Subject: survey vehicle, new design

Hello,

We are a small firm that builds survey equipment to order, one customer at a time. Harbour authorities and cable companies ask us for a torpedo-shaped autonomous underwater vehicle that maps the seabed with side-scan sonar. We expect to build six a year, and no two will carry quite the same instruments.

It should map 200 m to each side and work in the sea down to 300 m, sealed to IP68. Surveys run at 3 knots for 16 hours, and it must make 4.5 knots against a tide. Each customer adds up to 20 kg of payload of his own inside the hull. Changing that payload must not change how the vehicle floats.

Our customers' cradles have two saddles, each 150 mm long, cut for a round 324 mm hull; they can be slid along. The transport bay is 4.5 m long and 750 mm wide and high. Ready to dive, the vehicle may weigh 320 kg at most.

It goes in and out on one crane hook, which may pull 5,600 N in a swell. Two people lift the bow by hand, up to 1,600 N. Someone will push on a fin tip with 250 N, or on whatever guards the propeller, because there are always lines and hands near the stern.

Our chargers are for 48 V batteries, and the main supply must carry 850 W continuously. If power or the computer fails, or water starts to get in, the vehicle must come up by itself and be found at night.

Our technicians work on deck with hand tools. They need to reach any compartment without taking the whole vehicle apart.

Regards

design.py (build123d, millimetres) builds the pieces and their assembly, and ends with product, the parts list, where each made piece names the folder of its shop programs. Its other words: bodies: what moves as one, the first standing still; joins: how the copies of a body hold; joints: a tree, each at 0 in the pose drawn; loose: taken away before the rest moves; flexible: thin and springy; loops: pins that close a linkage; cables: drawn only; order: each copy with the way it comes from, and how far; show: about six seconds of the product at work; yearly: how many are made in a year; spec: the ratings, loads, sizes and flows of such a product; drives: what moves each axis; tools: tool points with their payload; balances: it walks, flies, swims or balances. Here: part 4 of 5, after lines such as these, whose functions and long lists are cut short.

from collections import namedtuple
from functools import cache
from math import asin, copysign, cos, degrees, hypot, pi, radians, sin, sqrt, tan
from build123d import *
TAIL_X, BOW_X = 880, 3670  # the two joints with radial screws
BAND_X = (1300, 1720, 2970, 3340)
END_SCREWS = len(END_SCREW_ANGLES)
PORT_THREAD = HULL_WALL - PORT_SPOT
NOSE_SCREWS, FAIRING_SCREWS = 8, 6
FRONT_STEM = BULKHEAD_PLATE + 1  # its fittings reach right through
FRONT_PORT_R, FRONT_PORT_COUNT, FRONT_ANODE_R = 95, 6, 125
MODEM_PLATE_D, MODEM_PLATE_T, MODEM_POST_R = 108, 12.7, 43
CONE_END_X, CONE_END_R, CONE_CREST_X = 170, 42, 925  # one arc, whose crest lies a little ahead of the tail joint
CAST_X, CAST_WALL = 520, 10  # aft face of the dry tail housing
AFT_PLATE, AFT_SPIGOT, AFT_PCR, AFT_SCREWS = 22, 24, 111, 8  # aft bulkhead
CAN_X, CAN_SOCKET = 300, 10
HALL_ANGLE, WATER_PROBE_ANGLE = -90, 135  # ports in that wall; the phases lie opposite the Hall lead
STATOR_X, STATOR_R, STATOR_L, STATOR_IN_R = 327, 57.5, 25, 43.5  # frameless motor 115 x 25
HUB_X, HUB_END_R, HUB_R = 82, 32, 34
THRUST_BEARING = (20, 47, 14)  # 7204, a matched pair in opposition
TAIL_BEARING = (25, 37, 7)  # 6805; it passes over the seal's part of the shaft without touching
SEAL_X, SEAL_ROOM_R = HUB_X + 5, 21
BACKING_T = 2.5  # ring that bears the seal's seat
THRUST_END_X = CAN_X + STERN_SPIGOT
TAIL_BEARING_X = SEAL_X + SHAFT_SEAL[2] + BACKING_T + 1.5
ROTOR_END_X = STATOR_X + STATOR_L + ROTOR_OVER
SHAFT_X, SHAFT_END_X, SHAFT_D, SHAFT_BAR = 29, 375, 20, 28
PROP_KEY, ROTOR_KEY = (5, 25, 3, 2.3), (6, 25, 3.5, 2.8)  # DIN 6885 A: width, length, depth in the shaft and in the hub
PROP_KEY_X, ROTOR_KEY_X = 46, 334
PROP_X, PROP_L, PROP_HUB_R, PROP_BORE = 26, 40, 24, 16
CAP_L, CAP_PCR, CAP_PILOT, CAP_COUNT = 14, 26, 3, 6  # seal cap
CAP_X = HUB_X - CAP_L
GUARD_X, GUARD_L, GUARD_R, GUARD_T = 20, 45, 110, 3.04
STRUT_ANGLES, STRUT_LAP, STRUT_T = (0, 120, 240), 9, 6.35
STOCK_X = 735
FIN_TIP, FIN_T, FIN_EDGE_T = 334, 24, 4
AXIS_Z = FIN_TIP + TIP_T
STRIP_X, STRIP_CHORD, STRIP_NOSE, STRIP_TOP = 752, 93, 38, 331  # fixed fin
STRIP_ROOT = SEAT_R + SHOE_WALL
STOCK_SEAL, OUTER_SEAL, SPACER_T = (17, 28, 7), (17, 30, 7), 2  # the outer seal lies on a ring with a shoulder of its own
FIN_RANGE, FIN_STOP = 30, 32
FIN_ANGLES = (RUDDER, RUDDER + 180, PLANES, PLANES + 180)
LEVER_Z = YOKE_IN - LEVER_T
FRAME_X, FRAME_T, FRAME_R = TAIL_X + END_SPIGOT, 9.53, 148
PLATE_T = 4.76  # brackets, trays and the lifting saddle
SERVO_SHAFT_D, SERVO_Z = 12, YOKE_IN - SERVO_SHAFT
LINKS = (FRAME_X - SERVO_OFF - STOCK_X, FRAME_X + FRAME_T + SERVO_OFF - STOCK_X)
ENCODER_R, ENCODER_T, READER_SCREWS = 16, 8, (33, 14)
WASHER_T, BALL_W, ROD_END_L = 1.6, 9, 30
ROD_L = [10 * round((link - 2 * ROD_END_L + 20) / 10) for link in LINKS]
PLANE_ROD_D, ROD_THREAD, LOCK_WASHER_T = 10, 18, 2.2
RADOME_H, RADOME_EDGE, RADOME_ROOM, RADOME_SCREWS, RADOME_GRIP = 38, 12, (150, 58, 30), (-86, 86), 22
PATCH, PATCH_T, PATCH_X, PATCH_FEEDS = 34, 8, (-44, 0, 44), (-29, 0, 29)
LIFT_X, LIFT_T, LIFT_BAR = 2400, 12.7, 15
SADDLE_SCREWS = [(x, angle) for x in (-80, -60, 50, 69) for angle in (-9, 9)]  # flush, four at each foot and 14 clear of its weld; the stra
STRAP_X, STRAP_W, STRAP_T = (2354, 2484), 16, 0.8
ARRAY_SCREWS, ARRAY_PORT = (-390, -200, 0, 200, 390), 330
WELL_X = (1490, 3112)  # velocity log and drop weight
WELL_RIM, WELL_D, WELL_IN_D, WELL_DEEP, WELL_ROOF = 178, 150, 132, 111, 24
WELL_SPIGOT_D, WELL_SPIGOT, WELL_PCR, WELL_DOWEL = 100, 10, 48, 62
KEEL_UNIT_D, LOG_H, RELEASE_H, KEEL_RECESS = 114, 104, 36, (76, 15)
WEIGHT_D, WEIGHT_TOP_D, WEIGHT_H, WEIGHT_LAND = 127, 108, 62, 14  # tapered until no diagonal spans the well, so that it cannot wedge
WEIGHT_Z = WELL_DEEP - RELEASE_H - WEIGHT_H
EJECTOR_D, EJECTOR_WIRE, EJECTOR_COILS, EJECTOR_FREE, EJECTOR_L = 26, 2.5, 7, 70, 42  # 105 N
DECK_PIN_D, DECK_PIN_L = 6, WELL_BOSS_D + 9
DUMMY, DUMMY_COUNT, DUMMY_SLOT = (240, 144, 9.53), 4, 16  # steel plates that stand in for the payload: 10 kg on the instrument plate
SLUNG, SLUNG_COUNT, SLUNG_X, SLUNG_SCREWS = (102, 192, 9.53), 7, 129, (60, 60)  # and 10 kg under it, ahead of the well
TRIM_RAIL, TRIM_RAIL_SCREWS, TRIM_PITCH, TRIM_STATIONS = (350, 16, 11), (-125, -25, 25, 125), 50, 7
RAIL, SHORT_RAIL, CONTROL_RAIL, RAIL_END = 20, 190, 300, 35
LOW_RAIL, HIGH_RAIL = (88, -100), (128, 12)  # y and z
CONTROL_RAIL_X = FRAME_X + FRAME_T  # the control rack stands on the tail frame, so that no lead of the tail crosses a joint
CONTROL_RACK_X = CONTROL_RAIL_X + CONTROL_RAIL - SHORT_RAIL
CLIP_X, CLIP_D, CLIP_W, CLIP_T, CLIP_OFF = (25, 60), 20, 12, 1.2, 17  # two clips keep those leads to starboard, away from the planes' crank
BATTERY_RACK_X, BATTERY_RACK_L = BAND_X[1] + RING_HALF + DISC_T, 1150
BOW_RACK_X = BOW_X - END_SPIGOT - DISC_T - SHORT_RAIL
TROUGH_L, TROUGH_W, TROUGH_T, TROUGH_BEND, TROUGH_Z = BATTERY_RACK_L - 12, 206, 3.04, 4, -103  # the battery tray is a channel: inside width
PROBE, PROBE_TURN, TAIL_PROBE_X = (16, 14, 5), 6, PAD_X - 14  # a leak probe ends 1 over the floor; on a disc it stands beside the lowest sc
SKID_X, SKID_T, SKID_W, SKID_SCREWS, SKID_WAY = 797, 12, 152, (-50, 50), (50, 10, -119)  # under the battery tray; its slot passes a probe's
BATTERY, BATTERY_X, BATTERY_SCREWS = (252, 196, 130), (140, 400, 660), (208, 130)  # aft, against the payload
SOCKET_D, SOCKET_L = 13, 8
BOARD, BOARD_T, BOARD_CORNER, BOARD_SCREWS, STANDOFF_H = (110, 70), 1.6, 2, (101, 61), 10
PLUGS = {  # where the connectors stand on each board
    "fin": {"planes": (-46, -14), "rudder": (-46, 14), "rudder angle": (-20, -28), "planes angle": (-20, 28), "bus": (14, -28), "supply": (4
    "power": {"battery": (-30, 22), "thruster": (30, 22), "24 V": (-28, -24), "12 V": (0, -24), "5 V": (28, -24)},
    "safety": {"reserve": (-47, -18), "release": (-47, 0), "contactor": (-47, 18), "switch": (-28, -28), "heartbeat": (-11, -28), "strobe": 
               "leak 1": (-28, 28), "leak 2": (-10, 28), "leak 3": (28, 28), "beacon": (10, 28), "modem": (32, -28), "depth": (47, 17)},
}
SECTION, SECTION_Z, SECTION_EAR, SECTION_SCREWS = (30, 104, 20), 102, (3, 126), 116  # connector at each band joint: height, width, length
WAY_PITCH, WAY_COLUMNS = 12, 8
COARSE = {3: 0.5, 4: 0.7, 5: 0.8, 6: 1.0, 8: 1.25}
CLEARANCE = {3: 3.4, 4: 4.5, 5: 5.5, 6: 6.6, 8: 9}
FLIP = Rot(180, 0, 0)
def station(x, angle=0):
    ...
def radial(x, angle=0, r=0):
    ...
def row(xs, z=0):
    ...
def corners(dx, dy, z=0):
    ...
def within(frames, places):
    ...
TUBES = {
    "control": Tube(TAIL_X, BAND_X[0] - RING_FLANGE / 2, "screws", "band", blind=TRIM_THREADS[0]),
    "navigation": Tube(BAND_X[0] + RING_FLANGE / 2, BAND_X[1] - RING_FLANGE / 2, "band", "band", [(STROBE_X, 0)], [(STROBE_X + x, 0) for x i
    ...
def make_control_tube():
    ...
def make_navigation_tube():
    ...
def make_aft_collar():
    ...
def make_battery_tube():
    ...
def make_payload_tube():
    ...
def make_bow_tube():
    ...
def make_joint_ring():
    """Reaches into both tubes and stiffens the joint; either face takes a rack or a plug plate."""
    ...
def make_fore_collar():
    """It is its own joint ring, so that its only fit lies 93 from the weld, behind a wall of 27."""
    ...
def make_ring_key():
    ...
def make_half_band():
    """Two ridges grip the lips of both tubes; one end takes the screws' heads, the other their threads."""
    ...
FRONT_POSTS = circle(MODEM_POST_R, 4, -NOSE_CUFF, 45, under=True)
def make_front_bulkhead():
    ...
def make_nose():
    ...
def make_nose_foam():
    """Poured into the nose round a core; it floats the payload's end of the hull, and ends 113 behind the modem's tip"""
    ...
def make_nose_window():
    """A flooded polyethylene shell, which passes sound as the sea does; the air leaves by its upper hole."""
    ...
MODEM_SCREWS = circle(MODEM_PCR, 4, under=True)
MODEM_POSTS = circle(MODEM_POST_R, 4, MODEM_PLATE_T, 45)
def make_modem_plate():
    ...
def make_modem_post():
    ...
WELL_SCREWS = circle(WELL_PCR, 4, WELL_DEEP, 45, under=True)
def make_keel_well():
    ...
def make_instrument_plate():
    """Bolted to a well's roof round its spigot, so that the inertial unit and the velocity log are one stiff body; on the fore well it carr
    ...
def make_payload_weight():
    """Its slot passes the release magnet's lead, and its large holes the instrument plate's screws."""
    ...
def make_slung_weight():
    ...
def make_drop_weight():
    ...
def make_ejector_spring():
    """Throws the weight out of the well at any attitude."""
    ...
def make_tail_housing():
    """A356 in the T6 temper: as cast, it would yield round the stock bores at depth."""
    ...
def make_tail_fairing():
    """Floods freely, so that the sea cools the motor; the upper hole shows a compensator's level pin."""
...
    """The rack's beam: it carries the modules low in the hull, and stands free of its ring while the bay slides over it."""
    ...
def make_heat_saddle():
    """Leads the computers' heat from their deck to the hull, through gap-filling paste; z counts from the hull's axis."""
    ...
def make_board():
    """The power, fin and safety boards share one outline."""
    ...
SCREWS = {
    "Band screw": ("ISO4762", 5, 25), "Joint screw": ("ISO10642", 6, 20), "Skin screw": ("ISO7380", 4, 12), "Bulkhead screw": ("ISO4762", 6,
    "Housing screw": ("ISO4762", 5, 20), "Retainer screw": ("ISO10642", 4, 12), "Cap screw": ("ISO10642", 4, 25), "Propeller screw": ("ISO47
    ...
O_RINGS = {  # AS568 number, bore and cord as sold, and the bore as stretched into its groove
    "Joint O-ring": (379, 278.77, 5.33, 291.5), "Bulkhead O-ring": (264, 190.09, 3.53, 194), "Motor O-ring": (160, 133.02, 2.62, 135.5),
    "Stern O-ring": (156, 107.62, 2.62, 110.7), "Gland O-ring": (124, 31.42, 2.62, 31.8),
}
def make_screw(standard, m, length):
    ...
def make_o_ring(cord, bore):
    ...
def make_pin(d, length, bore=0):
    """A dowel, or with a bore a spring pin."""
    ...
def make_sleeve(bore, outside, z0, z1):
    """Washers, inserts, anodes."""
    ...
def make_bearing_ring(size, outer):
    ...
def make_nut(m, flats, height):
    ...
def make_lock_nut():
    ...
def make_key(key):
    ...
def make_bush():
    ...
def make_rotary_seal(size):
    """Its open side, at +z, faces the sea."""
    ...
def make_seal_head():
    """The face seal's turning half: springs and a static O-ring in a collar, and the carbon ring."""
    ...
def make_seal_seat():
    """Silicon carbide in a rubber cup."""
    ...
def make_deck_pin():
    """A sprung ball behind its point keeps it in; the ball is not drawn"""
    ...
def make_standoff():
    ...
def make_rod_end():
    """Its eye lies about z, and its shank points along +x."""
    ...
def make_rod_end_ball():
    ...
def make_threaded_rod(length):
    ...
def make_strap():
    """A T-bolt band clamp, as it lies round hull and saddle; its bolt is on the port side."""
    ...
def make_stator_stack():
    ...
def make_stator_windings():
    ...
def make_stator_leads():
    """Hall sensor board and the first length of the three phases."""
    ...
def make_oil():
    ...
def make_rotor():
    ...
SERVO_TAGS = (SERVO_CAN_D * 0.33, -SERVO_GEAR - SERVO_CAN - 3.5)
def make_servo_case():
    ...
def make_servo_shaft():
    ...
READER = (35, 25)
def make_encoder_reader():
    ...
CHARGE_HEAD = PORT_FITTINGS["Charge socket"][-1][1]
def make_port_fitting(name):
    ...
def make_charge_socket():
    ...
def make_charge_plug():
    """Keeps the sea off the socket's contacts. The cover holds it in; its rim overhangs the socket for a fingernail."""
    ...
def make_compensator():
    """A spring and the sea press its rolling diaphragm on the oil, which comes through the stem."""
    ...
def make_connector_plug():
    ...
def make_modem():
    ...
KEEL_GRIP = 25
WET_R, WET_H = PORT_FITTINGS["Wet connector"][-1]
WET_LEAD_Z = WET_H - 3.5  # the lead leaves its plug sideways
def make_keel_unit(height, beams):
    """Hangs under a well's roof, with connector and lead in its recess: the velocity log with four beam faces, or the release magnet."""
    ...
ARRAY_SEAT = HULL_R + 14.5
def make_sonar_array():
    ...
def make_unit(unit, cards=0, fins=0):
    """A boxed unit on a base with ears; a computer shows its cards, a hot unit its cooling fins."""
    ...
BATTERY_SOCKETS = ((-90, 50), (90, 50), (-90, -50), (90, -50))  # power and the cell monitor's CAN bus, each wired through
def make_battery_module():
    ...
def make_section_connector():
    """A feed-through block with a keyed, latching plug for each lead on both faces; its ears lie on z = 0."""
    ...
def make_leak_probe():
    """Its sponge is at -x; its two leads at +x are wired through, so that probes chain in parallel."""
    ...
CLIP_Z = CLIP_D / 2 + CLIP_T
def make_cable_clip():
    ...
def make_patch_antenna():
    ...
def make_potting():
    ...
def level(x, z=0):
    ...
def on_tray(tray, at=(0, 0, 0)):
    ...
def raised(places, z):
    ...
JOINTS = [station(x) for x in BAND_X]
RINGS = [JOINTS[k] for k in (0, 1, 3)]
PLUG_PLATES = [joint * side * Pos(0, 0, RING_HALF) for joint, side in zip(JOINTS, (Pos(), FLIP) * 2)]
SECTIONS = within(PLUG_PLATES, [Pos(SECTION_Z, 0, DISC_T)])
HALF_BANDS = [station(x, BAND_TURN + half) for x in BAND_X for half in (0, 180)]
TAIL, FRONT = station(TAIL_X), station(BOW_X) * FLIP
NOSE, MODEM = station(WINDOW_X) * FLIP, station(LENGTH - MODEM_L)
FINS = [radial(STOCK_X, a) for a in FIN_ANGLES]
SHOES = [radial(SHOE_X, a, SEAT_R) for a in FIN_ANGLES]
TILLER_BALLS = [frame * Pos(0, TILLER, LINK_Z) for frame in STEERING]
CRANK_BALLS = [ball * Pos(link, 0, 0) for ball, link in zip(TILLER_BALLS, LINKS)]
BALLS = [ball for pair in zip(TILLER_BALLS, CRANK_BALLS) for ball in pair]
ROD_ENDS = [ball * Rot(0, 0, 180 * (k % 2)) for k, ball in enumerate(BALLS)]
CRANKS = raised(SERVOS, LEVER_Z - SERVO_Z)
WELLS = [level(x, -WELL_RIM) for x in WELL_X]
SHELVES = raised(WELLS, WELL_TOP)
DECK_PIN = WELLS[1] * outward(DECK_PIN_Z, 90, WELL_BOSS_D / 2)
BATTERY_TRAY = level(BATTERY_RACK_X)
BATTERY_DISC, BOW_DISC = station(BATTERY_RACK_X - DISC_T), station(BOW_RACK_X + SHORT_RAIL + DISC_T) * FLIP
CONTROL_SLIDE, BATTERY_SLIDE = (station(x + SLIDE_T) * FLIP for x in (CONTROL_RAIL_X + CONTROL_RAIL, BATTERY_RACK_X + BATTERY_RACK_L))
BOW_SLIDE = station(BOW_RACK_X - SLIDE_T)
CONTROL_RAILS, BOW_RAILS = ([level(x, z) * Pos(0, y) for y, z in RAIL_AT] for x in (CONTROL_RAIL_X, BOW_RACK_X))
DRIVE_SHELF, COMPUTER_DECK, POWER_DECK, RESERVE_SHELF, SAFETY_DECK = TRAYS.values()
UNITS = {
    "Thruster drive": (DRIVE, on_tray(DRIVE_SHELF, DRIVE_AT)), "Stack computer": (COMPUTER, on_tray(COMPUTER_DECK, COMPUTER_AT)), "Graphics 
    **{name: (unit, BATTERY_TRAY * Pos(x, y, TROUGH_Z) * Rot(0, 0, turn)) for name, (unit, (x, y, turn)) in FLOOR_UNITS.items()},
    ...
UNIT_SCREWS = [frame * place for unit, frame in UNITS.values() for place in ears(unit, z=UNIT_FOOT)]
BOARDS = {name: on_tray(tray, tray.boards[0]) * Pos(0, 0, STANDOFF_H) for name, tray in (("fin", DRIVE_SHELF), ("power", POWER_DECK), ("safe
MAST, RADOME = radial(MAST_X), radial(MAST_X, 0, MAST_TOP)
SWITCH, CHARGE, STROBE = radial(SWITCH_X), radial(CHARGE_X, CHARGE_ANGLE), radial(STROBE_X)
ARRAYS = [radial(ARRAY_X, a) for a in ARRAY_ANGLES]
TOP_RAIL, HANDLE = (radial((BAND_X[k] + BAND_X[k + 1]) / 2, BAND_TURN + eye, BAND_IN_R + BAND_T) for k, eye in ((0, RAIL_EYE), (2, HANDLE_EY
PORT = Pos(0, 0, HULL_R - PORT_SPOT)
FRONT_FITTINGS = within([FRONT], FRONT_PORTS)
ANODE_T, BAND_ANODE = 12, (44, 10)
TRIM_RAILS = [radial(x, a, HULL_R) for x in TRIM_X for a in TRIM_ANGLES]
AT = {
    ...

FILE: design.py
    "Lifting screw": within([radial(LIFT_X)], SADDLE_HOLES.places),
    "Skid screw": within([BATTERY_TRAY], SKID_SCREW_PLACES),
    "Cleat screw": within([BATTERY_TRAY], CLEAT_SCREW_PLACES),
    "Array screw": within(ARRAYS, row(ARRAY_SCREWS, ARRAY_SEAT)),
    "Well screw": raised(within(WELLS, WELL_SCREWS), KEEL_GRIP),
    "Unit screw": UNIT_SCREWS[:-4],
    "Instrument screw": UNIT_SCREWS[-4:],
    "Tray screw": [on_tray(tray) * place for tray in TRAYS.values() for place in tray_screws(tray)],
    "Saddle screw": within([on_tray(COMPUTER_DECK)], HEAT_SCREW_PLACES),
    "Rail screw": [*within([station(FRAME_X), CONTROL_SLIDE], RAIL_SCREWS), *within([BATTERY_DISC], ROOT_SCREWS), *within([BATTERY_SLIDE], TIP_CLEAT_SCREWS), *within([BOW_DISC, BOW_SLIDE], RAIL_SCREWS)],
    "Rack screw": within([BATTERY_DISC, BOW_DISC], DISC_SCREWS),
    "Battery screw": within([BATTERY_TRAY], BATTERY_SCREW_PLACES),
    "Board screw": within(BOARDS.values(), corners(*BOARD_SCREWS, BOARD_T)),
    "Post screw": within([MODEM * Pos(0, 0, -MODEM_PLATE_T)], MODEM_POSTS),
    "Modem screw": within([MODEM * Pos(0, 0, -MODEM_PLATE_T)], MODEM_SCREWS),
}
AT["Anode screw"], AT["Trim screw"], AT["Clip screw"] = raised(AT["Anode"], ANODE_T), raised(AT["Trim weight"], TRIM_TOP), raised(AT["Cable clip"], 2 * CLIP_T)
SCREWED_PROBES = (2, 3, 4, 6, 7)  # the first is bedded on the casting, and the fifth has a longer screw in its acetal foot
AT["Probe screw"], AT["Foot probe screw"] = (raised([AT["Leak probe"][n - 1] for n in numbers], PROBE[2]) for numbers in (SCREWED_PROBES, [5]))
AT["Band anode screw"] = raised(AT["Band anode"], BAND_ANODE[1])


def screws(name):
    return [at * make_screw(*SCREWS[name]) for at in AT[name]]


def o_rings(name):
    return [at * make_o_ring(*O_RINGS[name][2:]) for at in AT[name]]


def boxed(name, **looks):
    return UNITS[name][1] * make_unit(UNITS[name][0], **looks)


if __name__ == "__main__":
    assembly = Compound(children=[
        station(CAST_X) * make_tail_housing(),  # Tail housing-1
        station(TUBES["control"].start) * make_control_tube(),  # Control tube-1
        station(TUBES["navigation"].start) * make_navigation_tube(),  # Navigation tube-1
        station(TUBES["aft collar"].start) * make_aft_collar(),  # Aft collar-1
        station(TUBES["battery"].start) * make_battery_tube(),  # Battery tube-1
        station(TUBES["fore collar"].start) * make_fore_collar(),  # Fore collar-1
        station(TUBES["payload"].start) * make_payload_tube(),  # Payload tube-1
        station(TUBES["bow"].start) * make_bow_tube(),  # Bow tube-1
        *[at * make_joint_ring() for at in RINGS],  # Joint ring
        *[at * make_ring_key() for at in AT["Ring key"]],  # Ring key
        *screws("Key screw"),  # Key screw
        *o_rings("Joint O-ring"),  # Joint O-ring
        *[at * make_half_band() for at in HALF_BANDS],  # Half band
        *screws("Band screw"),  # Band screw
        *screws("Joint screw"),  # Joint screw
        *[at * make_sleeve(CLEARANCE[8], BAND_ANODE[0], 0, BAND_ANODE[1]) for at in AT["Band anode"]],  # Band anode
        *screws("Band anode screw"),  # Band anode screw
        *[at * make_plug_plate() for at in PLUG_PLATES],  # Plug plate
        *screws("Plug plate screw"),  # Plug plate screw
        *[at * make_section_connector() for at in SECTIONS],  # Section connector
        *screws("Section screw"),  # Section screw

        FRONT * make_front_bulkhead(),  # Front bulkhead-1
        NOSE * make_nose(),  # Nose-1
        NOSE * make_nose_foam(),  # Nose foam-1
        NOSE * make_nose_window(),  # Nose window-1
        *screws("Window screw"),  # Window screw
        MODEM * make_modem(),  # Acoustic modem-1
        MODEM * Pos(0, 0, -MODEM_PLATE_T) * make_modem_plate(),  # Modem plate-1
        *[at * make_modem_post() for at in within([FRONT], FRONT_POSTS)],  # Modem post
        *screws("Post screw"),  # Post screw
        *screws("Modem screw"),  # Modem screw
        FRONT_FITTINGS[0] * make_port_fitting("Pressure sensor"),  # Pressure sensor-1
        FRONT_FITTINGS[3] * make_port_fitting("Vacuum plug"),  # Vacuum plug-1
        FRONT_FITTINGS[4] * make_port_fitting("Relief valve"),  # Relief valve-1
        FRONT_FITTINGS[6] * make_port_fitting("Depth switch"),  # Depth switch-1
        *[at * make_port_fitting("Bulkhead connector") for at in AT["Bulkhead connector"]],  # Bulkhead connector
        *[at * make_connector_plug() for at in AT["Connector plug"]],  # Connector plug
        *[at * make_sleeve(CLEARANCE[6], 32, 0, ANODE_T) for at in AT["Anode"]],  # Anode
        *screws("Anode screw"),  # Anode screw

        station(CONE_END_X) * make_tail_fairing(),  # Tail fairing-1
        *screws("Skin screw"),  # Skin screw
        station(AFT_X) * make_aft_bulkhead(),  # Aft bulkhead-1
        *o_rings("Bulkhead O-ring"),  # Bulkhead O-ring
        *screws("Bulkhead screw"),  # Bulkhead screw
        station(CAN_X) * make_motor_housing(),  # Motor housing-1
        *o_rings("Motor O-ring"),  # Motor O-ring
        *[at * make_port_fitting("Motor feed-through") for at in AT["Motor feed-through"]],  # Motor feed-through
        *[at * make_port_fitting("Water probe") for at in AT["Water probe"]],  # Water probe
        *[at * make_port_fitting("Water switch") for at in AT["Water switch"]],  # Water switch
        *[at * make_port_fitting("Oil plug") for at in AT["Oil plug"]],  # Oil plug
        *[at * make_compensator() for at in AT["Compensator"]],  # Compensator
        station(CAN_X) * make_oil(),  # Thruster oil-1
        station(HUB_X) * make_stern_tube(),  # Stern tube-1
        *o_rings("Stern O-ring"),  # Stern O-ring
        *screws("Housing screw"),  # Housing screw
        station(STATOR_X) * make_stator_stack(),  # Stator-1
        station(STATOR_X) * make_stator_windings(),  # Stator windings-1
        station(STATOR_X, HALL_ANGLE) * make_stator_leads(),  # Stator leads-1
        station(STATOR_X) * make_rotor(),  # Rotor-1
        station(THRUST_END_X) * make_rotor_hub(),  # Rotor hub-1
        station(ROTOR_END_X) * make_lock_nut(),  # Rotor nut-1
        radial(ROTOR_KEY_X, 0, SHAFT_D / 2 - ROTOR_KEY[2]) * make_key(ROTOR_KEY),  # Rotor key-1
        station(SHAFT_X) * make_propeller_shaft(),  # Propeller shaft-1
        *[at * make_bearing_ring(THRUST_BEARING, False) for at in AT["Thrust bearing"]],  # Thrust bearing inner
        *[at * make_bearing_ring(THRUST_BEARING, True) for at in AT["Thrust bearing"]],  # Thrust bearing outer
        station(THRUST_END_X) * make_bearing_retainer(),  # Bearing retainer-1
        *screws("Retainer screw"),  # Retainer screw
        station(TAIL_BEARING_X) * make_bearing_ring(TAIL_BEARING, False),  # Tail bearing inner-1
        station(TAIL_BEARING_X) * make_bearing_ring(TAIL_BEARING, True),  # Tail bearing outer-1
        station(HUB_X + SEAL_SEAT - BACKING_T) * make_backing_ring(),  # Backing ring-1
        station(SEAL_X) * make_seal_seat(),  # Shaft seal-1
        station(SEAL_X) * make_seal_head(),  # Shaft seal head-1
        *screws("Seal set screw"),  # Seal set screw
        station(CAP_X) * make_seal_cap(),  # Seal cap-1
        *screws("Cap screw"),  # Cap screw
        station(GUARD_X) * make_guard_ring(),  # Guard ring-1
        *[radial(0, a) * Rot(90, 0, 0) * make_guard_strut() for a in STRUT_ANGLES],  # Guard strut
        radial(PROP_KEY_X, 0, PROP_BORE / 2 - PROP_KEY[2]) * make_key(PROP_KEY),  # Propeller key-1
        station(PROP_X) * make_propeller(),  # Propeller-1
        station(0) * make_spinner(),  # Spinner-1
        *screws("Propeller screw"),  # Propeller screw

        *[at * make_blade() for at in FINS[:2]],  # Rudder blade
        *[at * make_blade() for at in FINS[2:]],  # Plane blade
        *[at * make_tip_plate() for at in raised(FINS[:2], FIN_TIP)],  # Rudder tip plate
        *[at * make_tip_plate() for at in raised(FINS[2:], FIN_TIP)],  # Plane tip plate
        *screws("Tip screw"),  # Tip screw
        *[radial(STRIP_X, a, STRIP_ROOT) * make_fixed_fin() for a in FIN_ANGLES[:2]],  # Upright fin
        *[radial(STRIP_X, a, STRIP_ROOT) * make_fixed_fin() for a in FIN_ANGLES[2:]],  # Side fin
        *[at * make_fin_shoe() for at in SHOES],  # Fin shoe
        *screws("Shoe screw"),  # Shoe screw
        *screws("Fin screw"),  # Fin screw
        *[at * make_fin_stock() for at in FINS],  # Fin stock
        *[at * make_pin(5, FIN_T, 3) for at in AT["Blade pin"]],  # Blade pin
        *screws("Yoke screw"),  # Yoke screw
        *[at * make_stock_housing() for at in FINS],  # Stock housing
        *o_rings("Gland O-ring"),  # Gland O-ring
        *screws("Gland screw"),  # Gland screw
        *[at * make_bush() for at in AT["Bush"]],  # Bush
        *[at * make_rotary_seal(STOCK_SEAL) for at in AT["Stock seal"]],  # Stock seal
        *[at * make_seal_spacer() for at in AT["Seal spacer"]],  # Seal spacer
        *[at * make_rotary_seal(OUTER_SEAL) for at in AT["Outer stock seal"]],  # Outer stock seal

        *[at * Rot(0, 0, turn) * make_yoke() for at, turn in zip(STEERING, (0, 180))],  # Yoke
        *[at * make_tiller() for at in raised(STEERING, LEVER_Z)],  # Tiller
        *screws("Tiller screw"),  # Tiller screw
        station(FRAME_X) * make_tail_frame(),  # Tail frame-1
        *screws("Frame screw"),  # Frame screw
        *[at * make_servo_bracket() for at in BRACKETS],  # Servo bracket
        *screws("Bracket screw"),  # Bracket screw
        *[at * make_stop_post() for at in AT["Stop post"]],  # Stop post
        *screws("Stop screw"),  # Stop screw
        *[at * make_servo_case() for at in SERVOS],  # Servo
        *[at * make_servo_shaft() for at in SERVOS],  # Servo shaft
        *screws("Servo screw"),  # Servo screw
        *[at * make_sleeve(SERVO_SHAFT_D + 0.02, 2 * ENCODER_R, 0, ENCODER_T - 0.5) for at in raised(SERVOS, PLATE_T + 0.5)],  # Encoder ring
        *[at * make_encoder_reader() for at in SERVOS],  # Encoder reader
        *screws("Reader screw"),  # Reader screw
        *[at * make_crank() for at in CRANKS],  # Crank
        *screws("Crank set screw"),  # Crank set screw
        *[at * make_rod_end() for at in ROD_ENDS],  # Rod end
        *[at * make_rod_end_ball() for at in BALLS],  # Rod end ball
        *[at * make_sleeve(6.4, 12, 0, WASHER_T) for at in AT["Link washer"]],  # Link washer
        *[at * make_sleeve(6.5, 10.8, 0, LOCK_WASHER_T) for at in AT["Lock washer"]],  # Lock washer
        *screws("Link screw"),  # Link screw
        *[at * make_nut(6, 10, 3) for at in AT["Link nut"]],  # Link nut
        TILLER_BALLS[0] * Pos((LINKS[0] + ROD_L[0]) / 2, 0, 0) * Rot(0, 90, 0) * make_threaded_rod(ROD_L[0]),  # Rudder rod-1
        TILLER_BALLS[1] * Pos((LINKS[1] - ROD_L[1]) / 2, 0, 0) * Rot(0, 90, 0) * make_plane_rod(),  # Plane rod-1

        MAST * make_antenna_mast(),  # Antenna mast-1
        *[at * make_sleeve(4, 5, -8, 0) for at in AT["Insert"]],  # Insert
        RADOME * make_radome(),  # Radome-1
        *[at * make_patch_antenna() for at in within([RADOME], row(PATCH_X, RADOME_ROOM[2]))],  # Patch antenna
        RADOME * make_potting(),  # Potting-1
        *screws("Radome screw"),  # Radome screw
        *screws("Fitting screw"),  # Fitting screw
        *[at * make_port_fitting("Penetrator") for at in AT["Penetrator"]],  # Penetrator
        *[at * make_port_fitting("Wet connector") for at in AT["Wet connector"]],  # Wet connector
        STROBE * PORT * make_port_fitting("Strobe"),  # Strobe-1
        STROBE * make_strobe_dome(),  # Strobe dome-1
        SWITCH * PORT * make_port_fitting("Main switch"),  # Main switch-1
        SWITCH * make_switch_cover(),  # Switch cover-1
        CHARGE * PORT * make_charge_socket(),  # Charge socket-1
        CHARGE * PORT * Pos(0, 0, CHARGE_HEAD) * make_charge_plug(),  # Charge plug-1
        CHARGE * make_charge_cover(),  # Charge cover-1
        CHARGE * make_charge_bezel(),  # Charge bezel-1
        *screws("Cover screw"),  # Cover screw
        radial(LIFT_X) * make_lifting_saddle(),  # Lifting saddle-1
        radial(LIFT_X) * Rot(90, 0, 0) * make_lifting_frame(),  # Lifting frame-1
        *screws("Lifting screw"),  # Lifting screw
        *[station(x) * make_strap() for x in STRAP_X],  # Strap
        TOP_RAIL * make_top_rail(),  # Top rail-1
        *screws("Top rail screw"),  # Top rail screw
        HANDLE * make_bow_handle(),  # Bow handle-1
        *[at * make_sleeve(8.4, 16, 0, WASHER_T) for at in AT["Handle washer"]],  # Handle washer
        *screws("Handle screw"),  # Handle screw
        *[at * make_sonar_array() for at in ARRAYS],  # Sonar array
        *screws("Array screw"),  # Array screw
        *[at * make_trim_rail() for at in TRIM_RAILS],  # Trim rail
        *screws("Trim rail screw"),  # Trim rail screw
        *[at * make_trim_weight() for at in AT["Trim weight"]],  # Trim weight
        *screws("Trim screw"),  # Trim screw

        *[at * make_keel_well() for at in WELLS],  # Keel well
        WELLS[0] * Pos(0, 0, WELL_DEEP) * make_keel_unit(LOG_H, 4),  # Velocity log-1

        WELLS[1] * Pos(0, 0, WELL_DEEP) * make_keel_unit(RELEASE_H, 0),  # Release magnet-1
        WELLS[1] * Pos(0, 0, WEIGHT_Z) * make_drop_weight(),  # Drop weight-1
        WELLS[1] * Pos(0, 0, WEIGHT_Z + WEIGHT_H - EJECTOR_L) * make_ejector_spring(),  # Ejector spring-1
        DECK_PIN * make_deck_pin(),  # Deck pin-1
        *screws("Well screw"),  # Well screw
        *[at * make_pin(6, 20) for at in AT["Well dowel"]],  # Well dowel
        *[at * make_instrument_plate() for at in SHELVES],  # Instrument plate
        *screws("Plate screw"),  # Plate screw
        *[at * make_payload_weight() for at in AT["Payload weight"]],  # Payload weight
        *screws("Payload screw"),  # Payload screw
        *[at * make_slung_weight() for at in AT["Slung weight"]],  # Slung weight
        *screws("Slung weight screw"),  # Slung weight screw

        BOW_DISC * make_rack_disc(),  # Rack disc-1
        BATTERY_DISC * make_battery_disc(),  # Battery disc-1
        *[at * make_slide_disc() for at in (CONTROL_SLIDE, BOW_SLIDE)],  # Slide disc
        BATTERY_SLIDE * make_battery_slide_disc(),  # Battery slide disc-1
        *[at * make_control_rail() for at in CONTROL_RAILS],  # Control rail
        *[at * make_short_rail() for at in BOW_RAILS],  # Short rail
        *[at * make_tray_cleat() for at in within([BATTERY_TRAY], CLEATS)],  # Tray cleat
        *screws("Cleat screw"),  # Cleat screw
        *screws("Rail screw"),  # Rail screw
        *screws("Rack screw"),  # Rack screw
        on_tray(DRIVE_SHELF) * make_drive_shelf(),  # Drive shelf-1
        on_tray(COMPUTER_DECK) * make_computer_deck(),  # Computer deck-1
        BATTERY_TRAY * make_battery_tray(),  # Battery tray-1
        on_tray(POWER_DECK) * make_power_deck(),  # Power deck-1
        on_tray(RESERVE_SHELF) * make_reserve_shelf(),  # Reserve shelf-1
        on_tray(SAFETY_DECK) * make_safety_deck(),  # Safety deck-1
        *screws("Tray screw"),  # Tray screw
        *[at * make_cable_clip() for at in AT["Cable clip"]],  # Cable clip
        *screws("Clip screw"),  # Clip screw
        station(BATTERY_RACK_X + SKID_X - SKID_T / 2) * make_skid(),  # Skid-1
        *screws("Skid screw"),  # Skid screw
        *[at * make_battery_module() for at in within([BATTERY_TRAY], row(BATTERY_X, TROUGH_Z))],  # Battery module
        *screws("Battery screw"),  # Battery screw
        boxed("Thruster drive", fins=8),  # Thruster drive-1
        boxed("Stack computer", cards=4),  # Stack computer-1
        boxed("Graphics module", fins=7),  # Graphics module-1
        boxed("Converter 24 V"),  # Converter 24 V-1
        boxed("Converter 12 V"),  # Converter 12 V-1
        boxed("Converter 5 V"),  # Converter 5 V-1
        boxed("Main fuse"),  # Main fuse-1
        boxed("Contactor"),  # Contactor-1
        boxed("Satellite receiver"),  # Satellite receiver-1
        boxed("Charge fuse"),  # Charge fuse-1
        boxed("Reserve battery"),  # Reserve battery-1
        boxed("Inertial unit"),  # Inertial unit-1
        boxed("Sonar processor", fins=12),  # Sonar processor-1
        *screws("Unit screw"),  # Unit screw
        *screws("Instrument screw"),  # Instrument screw
        *[level(CONTROL_RACK_X + SHORT_RAIL / 2) * Rot(0, 0, turn) * make_heat_saddle() for turn in (0, 180)],  # Heat saddle
        *screws("Saddle screw"),  # Saddle screw
        BOARDS["fin"] * make_board(),  # Fin board-1
        BOARDS["power"] * make_board(),  # Power board-1
        BOARDS["safety"] * make_board(),  # Safety board-1
        *[at * make_standoff() for at in AT["Standoff"]],  # Standoff
        *screws("Board screw"),  # Board screw
        *[at * make_leak_probe() for at in AT["Leak probe"]],  # Leak probe
        *screws("Probe screw"),  # Probe screw
        *screws("Foot probe screw"),  # Foot probe screw
    ])

# ================================================================ the product

AL, SHEET_AL, INOX, ACETAL = "aluminium 6061-T6", "aluminium 5052-H32", "stainless steel 316", "acetal (POM)"
LEMON, YELLOW, RED, DARK_RED = "#d9e04a paint", "#f5c400 paint", "#d40f1e plastic", "#7a1418 paint"
AHEAD, ASTERN, ABOVE, BELOW = (1, 0, 0), (-1, 0, 0), (0, 0, 1), (0, 0, -1)


def made(name, material, finish, folder=None):
    return {name: {"folder": folder or name.lower().replace(" ", "_"), "material": material, "finish": finish}}


def bought(name, what, material, finish, grams=None, threads=None):
    return {name: {"bought": what, "material": material, "finish": finish, **({"grams": grams} if grams else {}), **({"threads": threads} if threads else {})}}


def thread(place, d, length, male=False, pitch=None):
    return {"male": male, "d": d, "pitch": pitch or COARSE[d], "from": spot(place), "to": spot(place * Pos(0, 0, -length))}


def spot(place):
    return [round(v, 2) for v in place.position]


def heading(place):
    return [round(v, 4) for v in Plane(place).z_dir]


def copies(name, *numbers):
    return [f"{name}-{n}" for n in numbers or (1,)]


def span(first, count):
    return range(first, first + count)


def put(names, way=None, travel=60):
    return [{"put": names, **({"from": list(way), "travel": travel} if way else {})}]


def each(name, numbers, travel=None, back=False):
    """Copies that come in along their own axes: one step for each direction."""
    ways = {}
    for n in numbers:
        ways.setdefault(tuple(heading(AT[name][n - 1] * (FLIP if back else Pos()))), []).append(f"{name}-{n}")
    return [step for way, names in ways.items() for step in put(names, way, travel or SCREWS[name][2] + 4)]


def stretched(name, numbers):
    """An O-ring is stretched over its spigot and let into the groove; "opened" is the nearest word"""
    return [{"put": [f"{name}-{n}"], "in_place": "opened"} for n in numbers]


def group(name, steps, way=None, travel=60):
    return [{"group": name, "steps": steps}, *put([f"@{name}"], way, travel)]


def gland_steps(k):
    out = heading(FINS[k])
    steps = [*put(copies("Stock housing", k + 1)), *each("Bush", span(2 * k + 1, 2), 40), *each("Stock seal", [k + 1], 30), *each("Seal spacer", [k + 1], 30),
             *each("Outer stock seal", [k + 1], 30), *stretched("Gland O-ring", [k + 1])]
    return [*group(f"stock housing {k + 1}", steps, out, 70), *each("Gland screw", span(3 * k + 1, 3))]


FIN_NAMES = [(f"{blade} blade-{n}", f"{blade} tip plate-{n}", f"{fin} fin-{n}") for blade, fin in (("Rudder", "Upright"), ("Plane", "Side")) for n in (1, 2)]


def blade_steps(k):
    out, (blade, tip, _) = heading(FINS[k]), FIN_NAMES[k]
    steps = [*put(copies("Fin stock", k + 1)), *put([blade], out, 120), *each("Blade pin", span(3 * k + 1, 3), 30), *put([tip], out, 10), *each("Tip screw", span(2 * k + 1, 2))]
    return [*group(f"blade {k + 1}", steps, out, 120), *each("Yoke screw", [k + 1])]


def fixed_fin_steps(k):
    out = heading(FINS[k])
    return [*put(copies("Fin shoe", k + 1), out, 20), *each("Shoe screw", span(2 * k + 1, 2), 40), *put([FIN_NAMES[k][2]], out, 200), *each("Fin screw", span(2 * k + 1, 2))]


def servo_steps(k):
    n, out, ends = k + 1, heading(STEERING[k]), (2 * k + 1, 2 * k + 2)
    servo = [*put(copies("Servo bracket", n)), *each("Stop post", ends, 10), *each("Stop screw", ends), *put([f"Servo-{n}", f"Servo shaft-{n}"], heading(STEERING[k] * FLIP), 40), *each("Servo screw", span(4 * k + 1, 4)),
             *put(copies("Encoder ring", n), out, 40), *put(copies("Encoder reader", n), out, 40), *each("Reader screw", ends), *put(copies("Crank", n), out, 30), *each("Crank set screw", [n])]
    link = [*put(copies(("Rudder rod", "Plane rod")[k])), *each("Link nut", ends, 20, back=True), *[step for end, way in zip(ends, (ASTERN, AHEAD)) for step in put([f"Rod end-{end}", f"Rod end ball-{end}"], way, 20)]]
    return [*group(f"servo {n}", servo, (ASTERN, AHEAD)[k], 60), *each("Bracket screw", span(4 * k + 1, 4)), *each("Link washer", ends[1:], 10),
            {"group": f"link {n}", "steps": link}, {"put": [f"@link {n}"], "path": [[3 * v for v in out], [(-320, 320)[k], 0, 0]]}, *each("Lock washer", ends[1:], 8), *each("Link screw", ends[1:])]


def tiller_steps(k):
    inward = heading(STEERING[k] * FLIP)
    return [*each("Link washer", [2 * k + 1], 8, back=True), *put(copies("Tiller", k + 1), inward, 15), *each("Lock washer", [2 * k + 1], 8), *each("Link screw", [2 * k + 1]), *put(copies("Yoke", k + 1), (AHEAD, ASTERN)[k], 50)]


def unit_steps(*names):
    first = [4 * list(UNITS).index(name) + 1 for name in names]
    return [*put([f"{name}-1" for name in names], heading(UNITS[names[0]][1]), 140), *each("Unit screw", [n for start in first for n in span(start, 4)])]


def probe_steps(n):
    return [*each("Leak probe", [n], 10), *each("Probe screw", [SCREWED_PROBES.index(n) + 1])]


def trim_rail_steps(first, count):
    screws = len(TRIM_RAIL_SCREWS)
    return [*each("Trim rail", span(first, count), 15), *each("Trim rail screw", span(screws * (first - 1) + 1, screws * count))]


def board_steps(name):
    numbers = span(4 * list(BOARDS).index(name) + 1, 4)
    return [*each("Standoff", numbers, 12), *put([f"{name.title()} board-1"], ABOVE, 30), *each("Board screw", numbers)]


def tray_screw_steps(name):
    return each("Tray screw", span(4 * list(TRAYS).index(name) + 1, 4))


def bow_tray_steps(name):
    """Its way in passes the heads of the rack's screws."""
    return [{"put": [f"{name.capitalize()}-1"], "path": [[0, 0, 4], [-8, 0, 0], [0, 0, 240]]}, *tray_screw_steps(name)]


def joint_steps(k, o_rings):
    n, out = k + 1, heading(PLUG_PLATES[k])
    return [*each("Ring key", [n], 15), *each("Key screw", [n]), *stretched("Joint O-ring", o_rings),
            *put(copies("Plug plate", n), out, 20), *each("Plug plate screw", span(3 * k + 1, 3)), *put(copies("Section connector", n), out, 30), *each("Section screw", span(2 * k + 1, 2))]


def ring_steps(n):
    return [*put(copies("Joint ring", n)), *joint_steps(JOINTS.index(RINGS[n - 1]), span(4 * n - 1, 4))]


def band_steps(k):
    return [*each("Half band", (2 * k + 1, 2 * k + 2), 180), *each("Band screw", span(4 * k + 1, 4)), *each("Band anode", [k + 1], 10), *each("Band anode screw", [k + 1])]


def well_steps(k, keel_unit, load):
    plate = [*put(copies("Instrument plate", k + 1)), *load]
    well = [*put(copies("Keel well", k + 1), BELOW, 160), *each("Well dowel", [k + 1], 25), *each("Wet connector", [k + 3], 130), *put(copies(keel_unit), BELOW, 130), *each("Well screw", span(4 * k + 1, 4), 130)]
    return [*well, {"group": f"instrument {k + 1}", "steps": plate}, {"put": [f"@instrument {k + 1}"], "path": [[0, 0, WELL_SPIGOT + 2], [330, 0, 0]]},
            {"put": copies("Plate screw", *span(4 * k + 1, 4)), "path": [[0, 0, 80], [-330, 0, 0]]}]


THRUSTER_STEPS = [
    *put(copies("Stern tube")),
    *group("shaft", [*put(copies("Propeller shaft")), *[step for n in (1, 2) for step in put([f"Thrust bearing inner-{n}", f"Thrust bearing outer-{n}"], AHEAD, 100)]], AHEAD, 300),
    *put(copies("Bearing retainer"), AHEAD, 70), *each("Retainer screw", span(1, 4)), *put(["Tail bearing inner-1", "Tail bearing outer-1"], ASTERN, 120),
    *put(copies("Backing ring"), ASTERN, 110), *put(["Shaft seal-1", "Shaft seal head-1"], ASTERN, 110), *each("Seal set screw", (1, 2), 30), *put(copies("Rotor key"), ABOVE, 10),
    *group("rotor", [*put(copies("Rotor hub")), *put(copies("Rotor"), AHEAD, 40)], AHEAD, 70), *put(copies("Rotor nut"), AHEAD, 30), *stretched("Stern O-ring", [1]),
    *group("stator", [*put(copies("Motor housing")), *each("Motor feed-through", (1, 2), 150), *each("Water probe", [1], 150),
                      *put(["Stator-1", "Stator windings-1", "Stator leads-1"], ASTERN, 90), *stretched("Motor O-ring", [1])], AHEAD, 90),
    *each("Housing screw", span(1, 6)), *put(copies("Aft bulkhead"), AHEAD, 20), *each("Housing screw", span(7, 6)), *stretched("Bulkhead O-ring", (1, 2)),
    *each("Water switch", [1], 35), *each("Anode", (1, 2), 10), *each("Anode screw", (1, 2)), *each("Compensator", (1, 2), 15), *each("Oil plug", [2], 15),
    {"put": copies("Thruster oil"), "in_place": "poured"}, *each("Oil plug", [1], 15),  # a vacuum at the upper port first proves shaft seal and O-ring, then draws the oil in
]
# The leads of the bay's fittings lie along its wall and end at its fore mouth; they are plugged in there once the bay is over the rack.
BATTERY_BAY_STEPS = [
    *put(copies("Battery tube")), *put(copies("Aft collar"), ASTERN, 20), *put(copies("Fore collar"), AHEAD, 20), *each("Penetrator", [1], 20), *each("Wet connector", (1, 2), 20),
    *put(copies("Main switch"), ABOVE, 20), *put(copies("Switch cover"), ABOVE, 20), *put(copies("Charge socket"), heading(CHARGE), 20), *put(copies("Charge plug"), heading(CHARGE), 20),
    *put(copies("Charge cover"), heading(CHARGE), 20), *put(copies("Charge bezel"), heading(CHARGE), 20), *trim_rail_steps(3, 4),
    *each("Cover screw", span(1, 4)), *group("lifting point", [*put(copies("Lifting saddle")), *put(copies("Lifting frame"), ABOVE, 10)], ABOVE, 20),
    *each("Lifting screw", span(1, len(SADDLE_SCREWS))), *[{"put": [strap], "in_place": "opened"} for strap in copies("Strap", 1, 2)],
    *[step for n, at in enumerate(ARRAYS, 1) for step in put(copies("Sonar array", n), heading(at), 30)], *each("Array screw", span(1, 10)),
    *group("mast", [*put(copies("Antenna mast")), *each("Insert", (1, 2), 12)], ABOVE, 30), *each("Fitting screw", span(1, 4), 110),
    *group("antenna", [*put(copies("Radome")), *put(copies("Patch antenna", 1, 2, 3), BELOW, 40), {"put": copies("Potting"), "in_place": "poured"}], ABOVE, 20), *each("Radome screw", (1, 2), 50),
]
BOW_STEPS = [
    *put(copies("Front bulkhead")), *put([f"{name}-1" for name in ("Pressure sensor", "Vacuum plug", "Relief valve", "Depth switch")], AHEAD, 35), *each("Bulkhead connector", span(1, 3), 35),
    *each("Anode", (3, 4), 10), *each("Anode screw", (3, 4)), *stretched("Joint O-ring", (17, 18)),
    *group("bow rack frame", [*put(copies("Rack disc")), *probe_steps(7), *put(copies("Short rail", *span(1, 4)), ASTERN, 20), *each("Rail screw", span(17, 4))], ASTERN, 20), *each("Rack screw", span(7, 6)),
    *bow_tray_steps("reserve shelf"), *unit_steps("Sonar processor"), *bow_tray_steps("safety deck"), *unit_steps("Reserve battery"), *board_steps("safety"),
    *put(copies("Slide disc", 2), ASTERN, 20), *each("Rail screw", span(21, 4)),
]
# The tail's leads are plugged in and clipped with the rack in the open, and have no spare length; the control tube then slides over it.
CONTROL_RACK_STEPS = [
    *put(copies("Drive shelf"), ABOVE, 140), *tray_screw_steps("drive shelf"), *unit_steps("Thruster drive"), *board_steps("fin"),
    *group("computers", [*put(copies("Computer deck")), *unit_steps("Converter 5 V"), *unit_steps("Stack computer", "Graphics module"),
                         *put(copies("Heat saddle", 1, 2), ABOVE, 20), *each("Saddle screw", span(1, 4))], ABOVE, 60), *tray_screw_steps("computer deck"),
    *put(copies("Slide disc"), AHEAD, 20), *each("Rail screw", span(5, 4)),
]
# The cleats' side screws are tightened with the tray's end pressed on a flat, so that it bears on the disc.
BATTERY_RACK_STEPS = [
    *ring_steps(2),
    *group("battery frame", [*put(copies("Battery tray")), *[step for first, side in ((1, -1), (2, 1)) for step in put(copies("Tray cleat", *range(first, len(CLEATS) + 1, 2)), (0, side, 0), 20)],
                             *each("Cleat screw", span(1, len(CLEAT_SCREW_PLACES))), *put(copies("Battery disc"), ASTERN, 20), *each("Rail screw", span(9, 4)), *probe_steps(4)], AHEAD, 20),
    *each("Rack screw", span(1, 6)), *put(copies("Skid"), BELOW, 30), *each("Skid screw", (1, 2)), *unit_steps(*FLOOR_UNITS), *put(copies("Battery module", 1, 2, 3), ABOVE, 180), *each("Battery screw", span(1, 12)),
    *put(copies("Power deck"), ABOVE, 20), *tray_screw_steps("power deck"), *unit_steps("Satellite receiver", "Charge fuse"), *board_steps("power"),
    *group("battery foot", [*put(copies("Battery slide disc")), *each("Leak probe", [5], 10), *each("Foot probe screw", [1])], AHEAD, 20), *each("Rail screw", span(13, 4)),
]
# A gripper holds yokes and tillers through the aft opening while the stocks go in; all their screws are driven straight from there.
ORDER = [
    *put(copies("Tail housing")), {"put": copies("Leak probe"), "path": [[0, 0, 100], [-250, 0, 0]]}, *[step for k in range(4) for step in gland_steps(k)],
    *group("steering gear", [*put(copies("Tail frame")), *servo_steps(0), *servo_steps(1), *tiller_steps(0), *tiller_steps(1), *probe_steps(2),
                             *group("clip rail", [*put(copies("Control rail")), *each("Cable clip", (1, 2), 10), *each("Clip screw", (1, 2))], AHEAD, 100),
                             *put(copies("Control rail", 2, 3, 4), AHEAD, 100), *each("Rail screw", span(1, 4))], AHEAD, 260), *each("Frame screw", span(1, 6)),
    *[step for k in range(4) for step in fixed_fin_steps(k) + blade_steps(k)], *each("Tiller screw", (1, 2), 60),
    *group("thruster", THRUSTER_STEPS, ASTERN, 40), *each("Bulkhead screw", span(1, AFT_SCREWS)), *put(copies("Tail fairing"), ASTERN, 500), *each("Skin screw", span(1, FAIRING_SCREWS)),
    *group("guard", [*put(copies("Seal cap")), *[step for n, a in enumerate(STRUT_ANGLES, 1) for step in put(copies("Guard strut", n), heading(radial(0, a)), 10)], *put(copies("Guard ring"), ASTERN, 20)], ASTERN, 70),
    *each("Cap screw", span(1, CAP_COUNT)), *put(copies("Propeller key"), ABOVE, 10), *put(copies("Propeller"), ASTERN, 60), *put(copies("Spinner"), ASTERN, 20), *each("Lock washer", [5], 15), *each("Propeller screw", [1], 45),
    *CONTROL_RACK_STEPS, *stretched("Joint O-ring", (1, 2)), *group("control bay", [*put(copies("Control tube")), *trim_rail_steps(1, 2)], AHEAD, 390), *each("Joint screw", span(1, END_SCREWS)),
    *group("control ring", [*ring_steps(1), *probe_steps(3)], AHEAD, 50),
    *group("navigation bay", [*put(copies("Navigation tube")), *well_steps(0, "Velocity log", [*put(copies("Inertial unit"), ABOVE, 20), *each("Instrument screw", span(1, 4))]),
                              *put(copies("Strobe"), ABOVE, 20), *put(copies("Strobe dome"), ABOVE, 30), *each("Fitting screw", (5, 6), 30)], AHEAD, 50),
    *band_steps(0),
    *group("battery rack", BATTERY_RACK_STEPS, AHEAD, 70),
    *group("battery bay", BATTERY_BAY_STEPS, AHEAD, 1220), *band_steps(1), *joint_steps(2, (15, 16)),
    *group("payload bay", [*put(copies("Payload tube")), *well_steps(1, "Release magnet", [
        *[step for n in span(1, SLUNG_COUNT) for step in each("Slung weight", [n], 15)], *each("Slung weight screw", span(1, 4)),
        *[step for n in span(1, DUMMY_COUNT) for step in each("Payload weight", [n], 15)], *each("Payload screw", span(1, 4))])], AHEAD, 70), *band_steps(2),
    *group("bow ring", [*ring_steps(3), *probe_steps(6)], AHEAD, 70), *put(copies("Bow tube"), AHEAD, 50), *band_steps(3),
    *put(copies("Top rail"), heading(TOP_RAIL), 10), *put(copies("Bow handle"), ABOVE, 10), *each("Top rail screw", (1, 2)), *each("Handle washer", (1, 2), 8), *each("Handle screw", (1, 2)),
    *group("bow rack", BOW_STEPS, AHEAD, 280), *each("Joint screw", span(END_SCREWS + 1, END_SCREWS)), *each("Connector plug", span(1, 3), 20), *put(copies("Modem post", *span(1, 4)), AHEAD, 10),
    *group("modem", [*put(copies("Modem plate")), *put(copies("Acoustic modem"), AHEAD, 40), *each("Modem screw", span(1, 4))], AHEAD, 40), *each("Post screw", span(1, 4)),
    *group("nose", [*put(copies("Nose")), *put(copies("Nose window"), AHEAD, 20), *each("Window screw", span(1, FRONT_PORT_COUNT), 230), {"put": copies("Nose foam"), "in_place": "poured"}], AHEAD, 340),
    *each("Skin screw", span(FAIRING_SCREWS + 1, NOSE_SCREWS)),
    *group("drop weight", [*put(copies("Drop weight")), *put(copies("Ejector spring"), ABOVE, 50)], BELOW, 80), *put(copies("Deck pin"), heading(DECK_PIN), DECK_PIN_L + 5),
    *each("Trim weight", span(1, len(AT["Trim weight"])), 15), *each("Trim screw", span(1, len(AT["Trim screw"]))),
]


def steering_bodies(k, name):
    n, fins, ends = k + 1, (2 * k + 1, 2 * k + 2), (2 * k + 1, 2 * k + 2)
    ball = [[f"{part}-{end}" for part in ("Rod end ball", "Link washer", "Lock washer", "Link screw")] for end in ends]
    return {
        name: [*[part for fin in fins for part in FIN_NAMES[fin - 1][:2]], *copies("Fin stock", *fins), *copies("Tip screw", *span(4 * k + 1, 4)), *copies("Blade pin", *span(6 * k + 1, 6)),
               *copies("Yoke screw", *fins), f"Yoke-{n}", f"Tiller-{n}", f"Tiller screw-{n}", *ball[0]],
        f"{name} crank": [f"Servo shaft-{n}", f"Encoder ring-{n}", f"Crank-{n}", f"Crank set screw-{n}", *ball[1]],
        f"{name} link": [("Rudder rod-1", "Plane rod-1")[k], *copies("Rod end", *ends), *copies("Link nut", *ends)],
    }


def steering_joints(k, name):
    axis = heading(STEERING[k])
    return [{"name": name, "type": "hinge", "on": "hull", "moves": name, "at": spot(STEERING[k]), "axis": axis, "range": [-FIN_RANGE, FIN_RANGE]},
            {"name": f"{name} crank", "type": "hinge", "on": "hull", "moves": f"{name} crank", "at": spot(SERVOS[k]), "axis": axis},
            {"name": f"{name} link", "type": "hinge", "on": f"{name} crank", "moves": f"{name} link", "at": spot(CRANK_BALLS[k]), "axis": axis}]


def joined(how, first, *others):
    return [[first, other, how] for other in others]


BEND = 3.5  # a cable's bend radius, in diameters
PLUG_STUB = 12  # a board's plug
SAME, GOAL = "as the corner before", "as the far end"
POWER, LOW_VOLTS, DATA, SIGNAL, WIRE, COAX = (8, "orange rubber"), (5, "red rubber"), (5, "blue rubber"), (3.5, "black rubber"), (2.4, "red rubber"), (2.4, "black rubber")
PIGTAIL = (4, "black rubber")
Terminal = namedtuple("Terminal", "place stub", defaults=(1,))  # the cable leaves along the place's z


def socket(name, k, stub=1):
    unit, frame = UNITS[name]
    end, y, z = unit.sockets[k]
    return Terminal(frame * Pos(end * (unit.length / 2 + SOCKET_L), y, z) * Rot(0, end * 90, 0), stub)


def plug(board, name, rise=0, pin=0):
    return Terminal(BOARDS[board] * Pos(*PLUGS[board][name], BOARD_T) * Pos(0, pin, 0), PLUG_STUB + rise)


def cell(module, k):
    return Terminal(BATTERY_TRAY * Pos(BATTERY_X[module], 0, TROUGH_Z + BATTERY[2] + SOCKET_L) * Pos(*BATTERY_SOCKETS[k]))


def inboard(port, stub=1, stem=PORT_THREAD):
    return Terminal(port * Pos(0, 0, -stem) * FLIP, stub)


def tag(k, side):
    return Terminal(SERVOS[k] * Pos(side * SERVO_TAGS[0], 2.35, SERVO_TAGS[1]) * Rot(-90, 0, 0), 8)


def reader(k):
    return Terminal(SERVOS[k] * Pos(0, -ENCODER_R - 0.3 - READER[1], PLATE_T + ENCODER_T / 2) * Rot(90, 0, 0), 20)


def probe(n, side):
    return Terminal(AT["Leak probe"][n - 1] * Pos(PROBE[0] / 2, side * PROBE[1] / 4, PROBE[2] / 2) * Rot(0, 90, 0))


def lead(kind, start, end, *turns):
    """A cable from terminal to terminal round corners (x, y, height over the hull's axis), each bent to its radius."""
    d, finish = kind
    first, last = ((at.place * Pos(0, 0, at.stub + BEND * d)).position - Vector(0, 0, AXIS_Z) for at in (start, end))
    path = [first]
    for turn in turns:
        path.append(Vector(*[before if v == SAME else goal if v == GOAL else v for v, before, goal in zip(turn, path[-1], last)]))
    path = [start.place.position, *[p + Vector(0, 0, AXIS_Z) for p in (*path, last)], end.place.position]
    ways = [(b - a).normalized() for a, b in zip(path, path[1:])]
    through = [(path[0], ways[0])]
    for corner, into, onward in zip(path[1:], ways, ways[1:]):
        reach = BEND * d * tan(radians(into.get_angle(onward)) / 2)
        through += [(corner - into * reach, into), (corner + onward * reach, onward)] * (reach > 0.2)
    return {"d": d, "finish": finish, "through": [["hull", [round(v, 1) for v in at], [round(v, 3) for v in way]] for at, way in (*through, (path[-1], ways[-1]))]}


def way(joint, at, side):
    """A plug of that joint's connector, on its aft (-1) or fore (1) face; at is its column from starboard and its row from below."""
    y, z = (at[0] - (WAY_COLUMNS - 1) / 2) * WAY_PITCH, SECTION_Z + (at[1] - 0.5) * WAY_PITCH
    return Terminal(level(SECTIONS[joint].position.X + side * (SECTION[2] / 2 + SOCKET_L), z) * Pos(0, y) * Rot(0, side * 90, 0))


def trunk(kind, at, joints, aft, fore):
    """One lead in each section that it passes, plugged in at every joint; aft and fore are a terminal and the corners that lead from it to its joint."""
    return [lead(kind, aft[0], way(joints[0], at, -1), *aft[1:]), *[lead(kind, way(k, at, 1), way(k + 1, at, -1)) for k in joints[:-1]], lead(kind, fore[0], way(joints[-1], at, 1), *fore[1:])]


def wet(port, turn=0):
    return Terminal(port * Rot(0, 0, turn) * Pos(WET_R, 0, WET_LEAD_Z) * Rot(0, 90, 0))


def to_way(x):
    return x, GOAL, GOAL


def along(x):
    return x, SAME, SAME


def lane(y, z, *xs):
    """Along the hull, past these stations."""
    return [(x, y, z) for x in xs]


def loom(y, z, aft):
    """Through both clips, that far off their middle, and on to a station in the tail."""
    return lane(CLIP_OFF - LOW_RAIL[0] + y, LOW_RAIL[1] + RAIL / 2 + CLIP_Z + z, CONTROL_RAIL_X + CLIP_X[1] + 17, aft)


COMPUTER_WAY, POWER_WAY = (tray.x + tray.way for tray in (COMPUTER_DECK, POWER_DECK))
AFT_OF_FRAME, AFT_OF_YOKES = FRAME_X - 15, STOCK_X - 70
J1, J2, J3, J4 = BAND_X
MAST_PORT, (*ARRAY_PORTS, LOG_PORT, RELEASE_PORT), (HALL_PORT, PHASE_PORT) = AT["Penetrator"][0], AT["Wet connector"], AT["Motor feed-through"]
MODEM_PORT = FRONT_FITTINGS[5]

# Rails, each cable with its return core:
#   48 V, 30 A, 4 mm2: three battery modules in parallel > 30 A fuse at their terminal > contactor > power board > thruster drive (20 A fuse) and three converters (7.5, 2 and 2 A fuses)
#   charge, 54.6 V, 12 A: socket > 15 A fuse and blocking diode > 15 A fuse at the modules' terminal; the socket's power pins are dead in the sea, and a blanking plug keeps them and the live data pins dry
#   48 V, 1.2 A, always live: modules > 2 A fuse > the reserve battery's charger, so that main pack and shore power both fill the reserve, with the contactor open too
#   24 V, 10 A: converter > fin board (4 A), inertial unit (0.7 A with the velocity log), sonar processor (1.2 A with arrays and pressure sensor)
#   12 V, 5 A: converter > graphics module (1.3 A)
#   5 V, 10 A: converter under the computer > 0.1 m of 0.75 mm2 > stack computer (3 A, 0.07 V lost with the plugs); its long lead carries 48 V, 0.4 A
#   12 V reserve, 3.7 A: reserve battery > safety board > contactor coil, and behind a fuse each release coil (through the depth switch), strobe, satellite receiver and acoustic modem
# Thruster motor: phases (2.5 mm2, 15 A, 45 A for seconds) and Hall sensors > feed-throughs > thruster drive > CAN > computer. No axis has a brake.
# Water switch > enable input of the thruster drive, which is dead while the switch is dry.
# Fin motors: two wires each > fin board's bridges (limited to 2 A); fin encoders > fin board > serial bus > computer.
# Velocity log > inertial unit > computer; antennas > receiver > computer; arrays, modem, pressure sensor > sonar processor > Ethernet > computer.
# Cell monitors (charge, cell volts, temperature, trips): one CAN bus through the three modules > computer, and > charge fuse > a pair in the charge lead > socket, for the shore charger.
# Leaks: probes 1 to 3 (tail, control, navigation), 4 to 6 (battery bay, payload) and 7 (bow) > one input each on the safety board; water in the thruster's oil > thruster drive > computer.
# Abort: on a leak, a lost heartbeat or a low reserve the safety board opens the contactor, feeds the release coil and lights the strobe; so does a dead controller, since only its pulses hold the strobe's output off.
#   Receiver and modem stay on: the first sends its fix by Iridium, the second answers a ping. The depth switch closes 5 m down, so nothing lets the weight go at the surface, on the hook or on deck.
# Stop: the main switch turns the whole safety board off, and with it the contactor; nothing then draws on the reserve, and the permanent magnet keeps the weight. The deck pin is for transport.
# XH plugs at the safety board: 2 ways on contactor, strobe and receiver (12 V), 3 on the leak probes (5 V), 4 on the heartbeat, 5 on the main switch
# Every lead that crosses a band joint is plugged into that joint's connector. Ties and the service loops at the joints are not drawn
CABLES = [
    lead(POWER, cell(0, 1), cell(1, 0)),
    lead(POWER, cell(1, 1), cell(2, 0)),
    lead(POWER, cell(2, 1), socket("Main fuse", 1), (POWER_DECK.x - 12, 88, SAME), (SAME, SAME, -10), (GOAL, SAME, GOAL)),
    *[lead(SIGNAL, cell(k, 3), cell(k + 1, 2)) for k in (0, 1)],
    lead(SIGNAL, cell(2, 3), socket("Charge fuse", 2)),
    *trunk(SIGNAL, (3, 1), (0, 1), (socket("Stack computer", 4), to_way(J1 - 30)), (cell(0, 2), (SAME, SAME, 60), (J2 + 70, GOAL, 80), to_way(J2 + 20))),
    lead(POWER, socket("Main fuse", 0), socket("Contactor", 0, 14)),
    lead(POWER, socket("Contactor", 1, 3), plug("power", "battery"), (POWER_WAY, GOAL, 0), (SAME, SAME, GOAL)),
    lead(POWER, inboard(CHARGE * PORT), socket("Charge fuse", 1, 16), along(J3 - 130), (GOAL, -116, GOAL)),
    lead(POWER, socket("Charge fuse", 0), socket("Main fuse", 2, 11), (POWER_WAY + 60, GOAL, SAME), along(POWER_DECK.x - 12), (SAME, SAME, -10)),
    *[lead(LOW_VOLTS, plug("power", f"{volts} V", 8 * k), socket(f"Converter {volts} V", 0), (POWER_WAY, 16 - 14 * k, SAME), (SAME, SAME, -14 + 8 * k), (GOAL, GOAL, SAME)) for k, volts in enumerate((24, 12))],
    *trunk(POWER, (5, 0), (0, 1), (socket("Thruster drive", 0), (GOAL, SAME, SAME)), (plug("power", "thruster", 18), (POWER_WAY + 50, GOAL, GOAL))),
    *trunk(LOW_VOLTS, (7, 1), (0, 1), (plug("fin", "supply"), along(J1 - 20), (SAME, 60, 40), to_way(SAME)), (socket("Converter 24 V", 1), (SAME, SAME, -36), (POWER_WAY + 5, GOAL, SAME), to_way(SAME))),
    *trunk(LOW_VOLTS, (7, 0), (1,), (socket("Inertial unit", 2), along(WELL_X[0] + 10), to_way(SAME)), (socket("Converter 24 V", 2), (SAME, 58, SAME), (SAME, SAME, -43), (POWER_WAY - 5, 36, SAME), to_way(SAME))),
    *trunk(LOW_VOLTS, (6, 1), (0, 1), (socket("Graphics module", 0), to_way(J1 - 30)), (socket("Converter 12 V", 1), (SAME, SAME, -20), (POWER_WAY + 3, GOAL, SAME), to_way(SAME))),
    *trunk(LOW_VOLTS, (5, 1), (0, 1), (socket("Converter 5 V", 0), (J1 - 65, GOAL, -16), along(J1 - 22), to_way(SAME)), (plug("power", "5 V"), to_way(SAME))),
    *trunk(LOW_VOLTS, (7, 0), (2, 3), (socket("Converter 24 V", 3), (SAME, 78, -68), (J3 - 110, SAME, -24), (J3 - 70, 66, SAME), along(GOAL)), (socket("Sonar processor", 1), along(J4 + 50), to_way(SAME))),
    *trunk(LOW_VOLTS, (7, 1), (2, 3), (socket("Main fuse", 3), (SAME, 82, -8), along(J3 - 100), (J3 - 70, 66, -16), along(J3 - 20), to_way(SAME)), (socket("Reserve battery", 1), to_way(J4 + 70))),
    lead(LOW_VOLTS, socket("Reserve battery", 0), plug("safety", "reserve"), along(BOW_RACK_X + 15), (SAME, GOAL, GOAL)),
    *trunk(SIGNAL, (5, 1), (2, 3), (socket("Satellite receiver", 2), to_way(SAME)), (plug("safety", "beacon"), (SAME, GOAL, GOAL))),
    lead(SIGNAL, plug("safety", "modem"), inboard(MODEM_PORT * Pos(3.5, 0, 0), stem=FRONT_STEM), (BOW_X - 40, SAME, SAME), (SAME, GOAL, GOAL)),
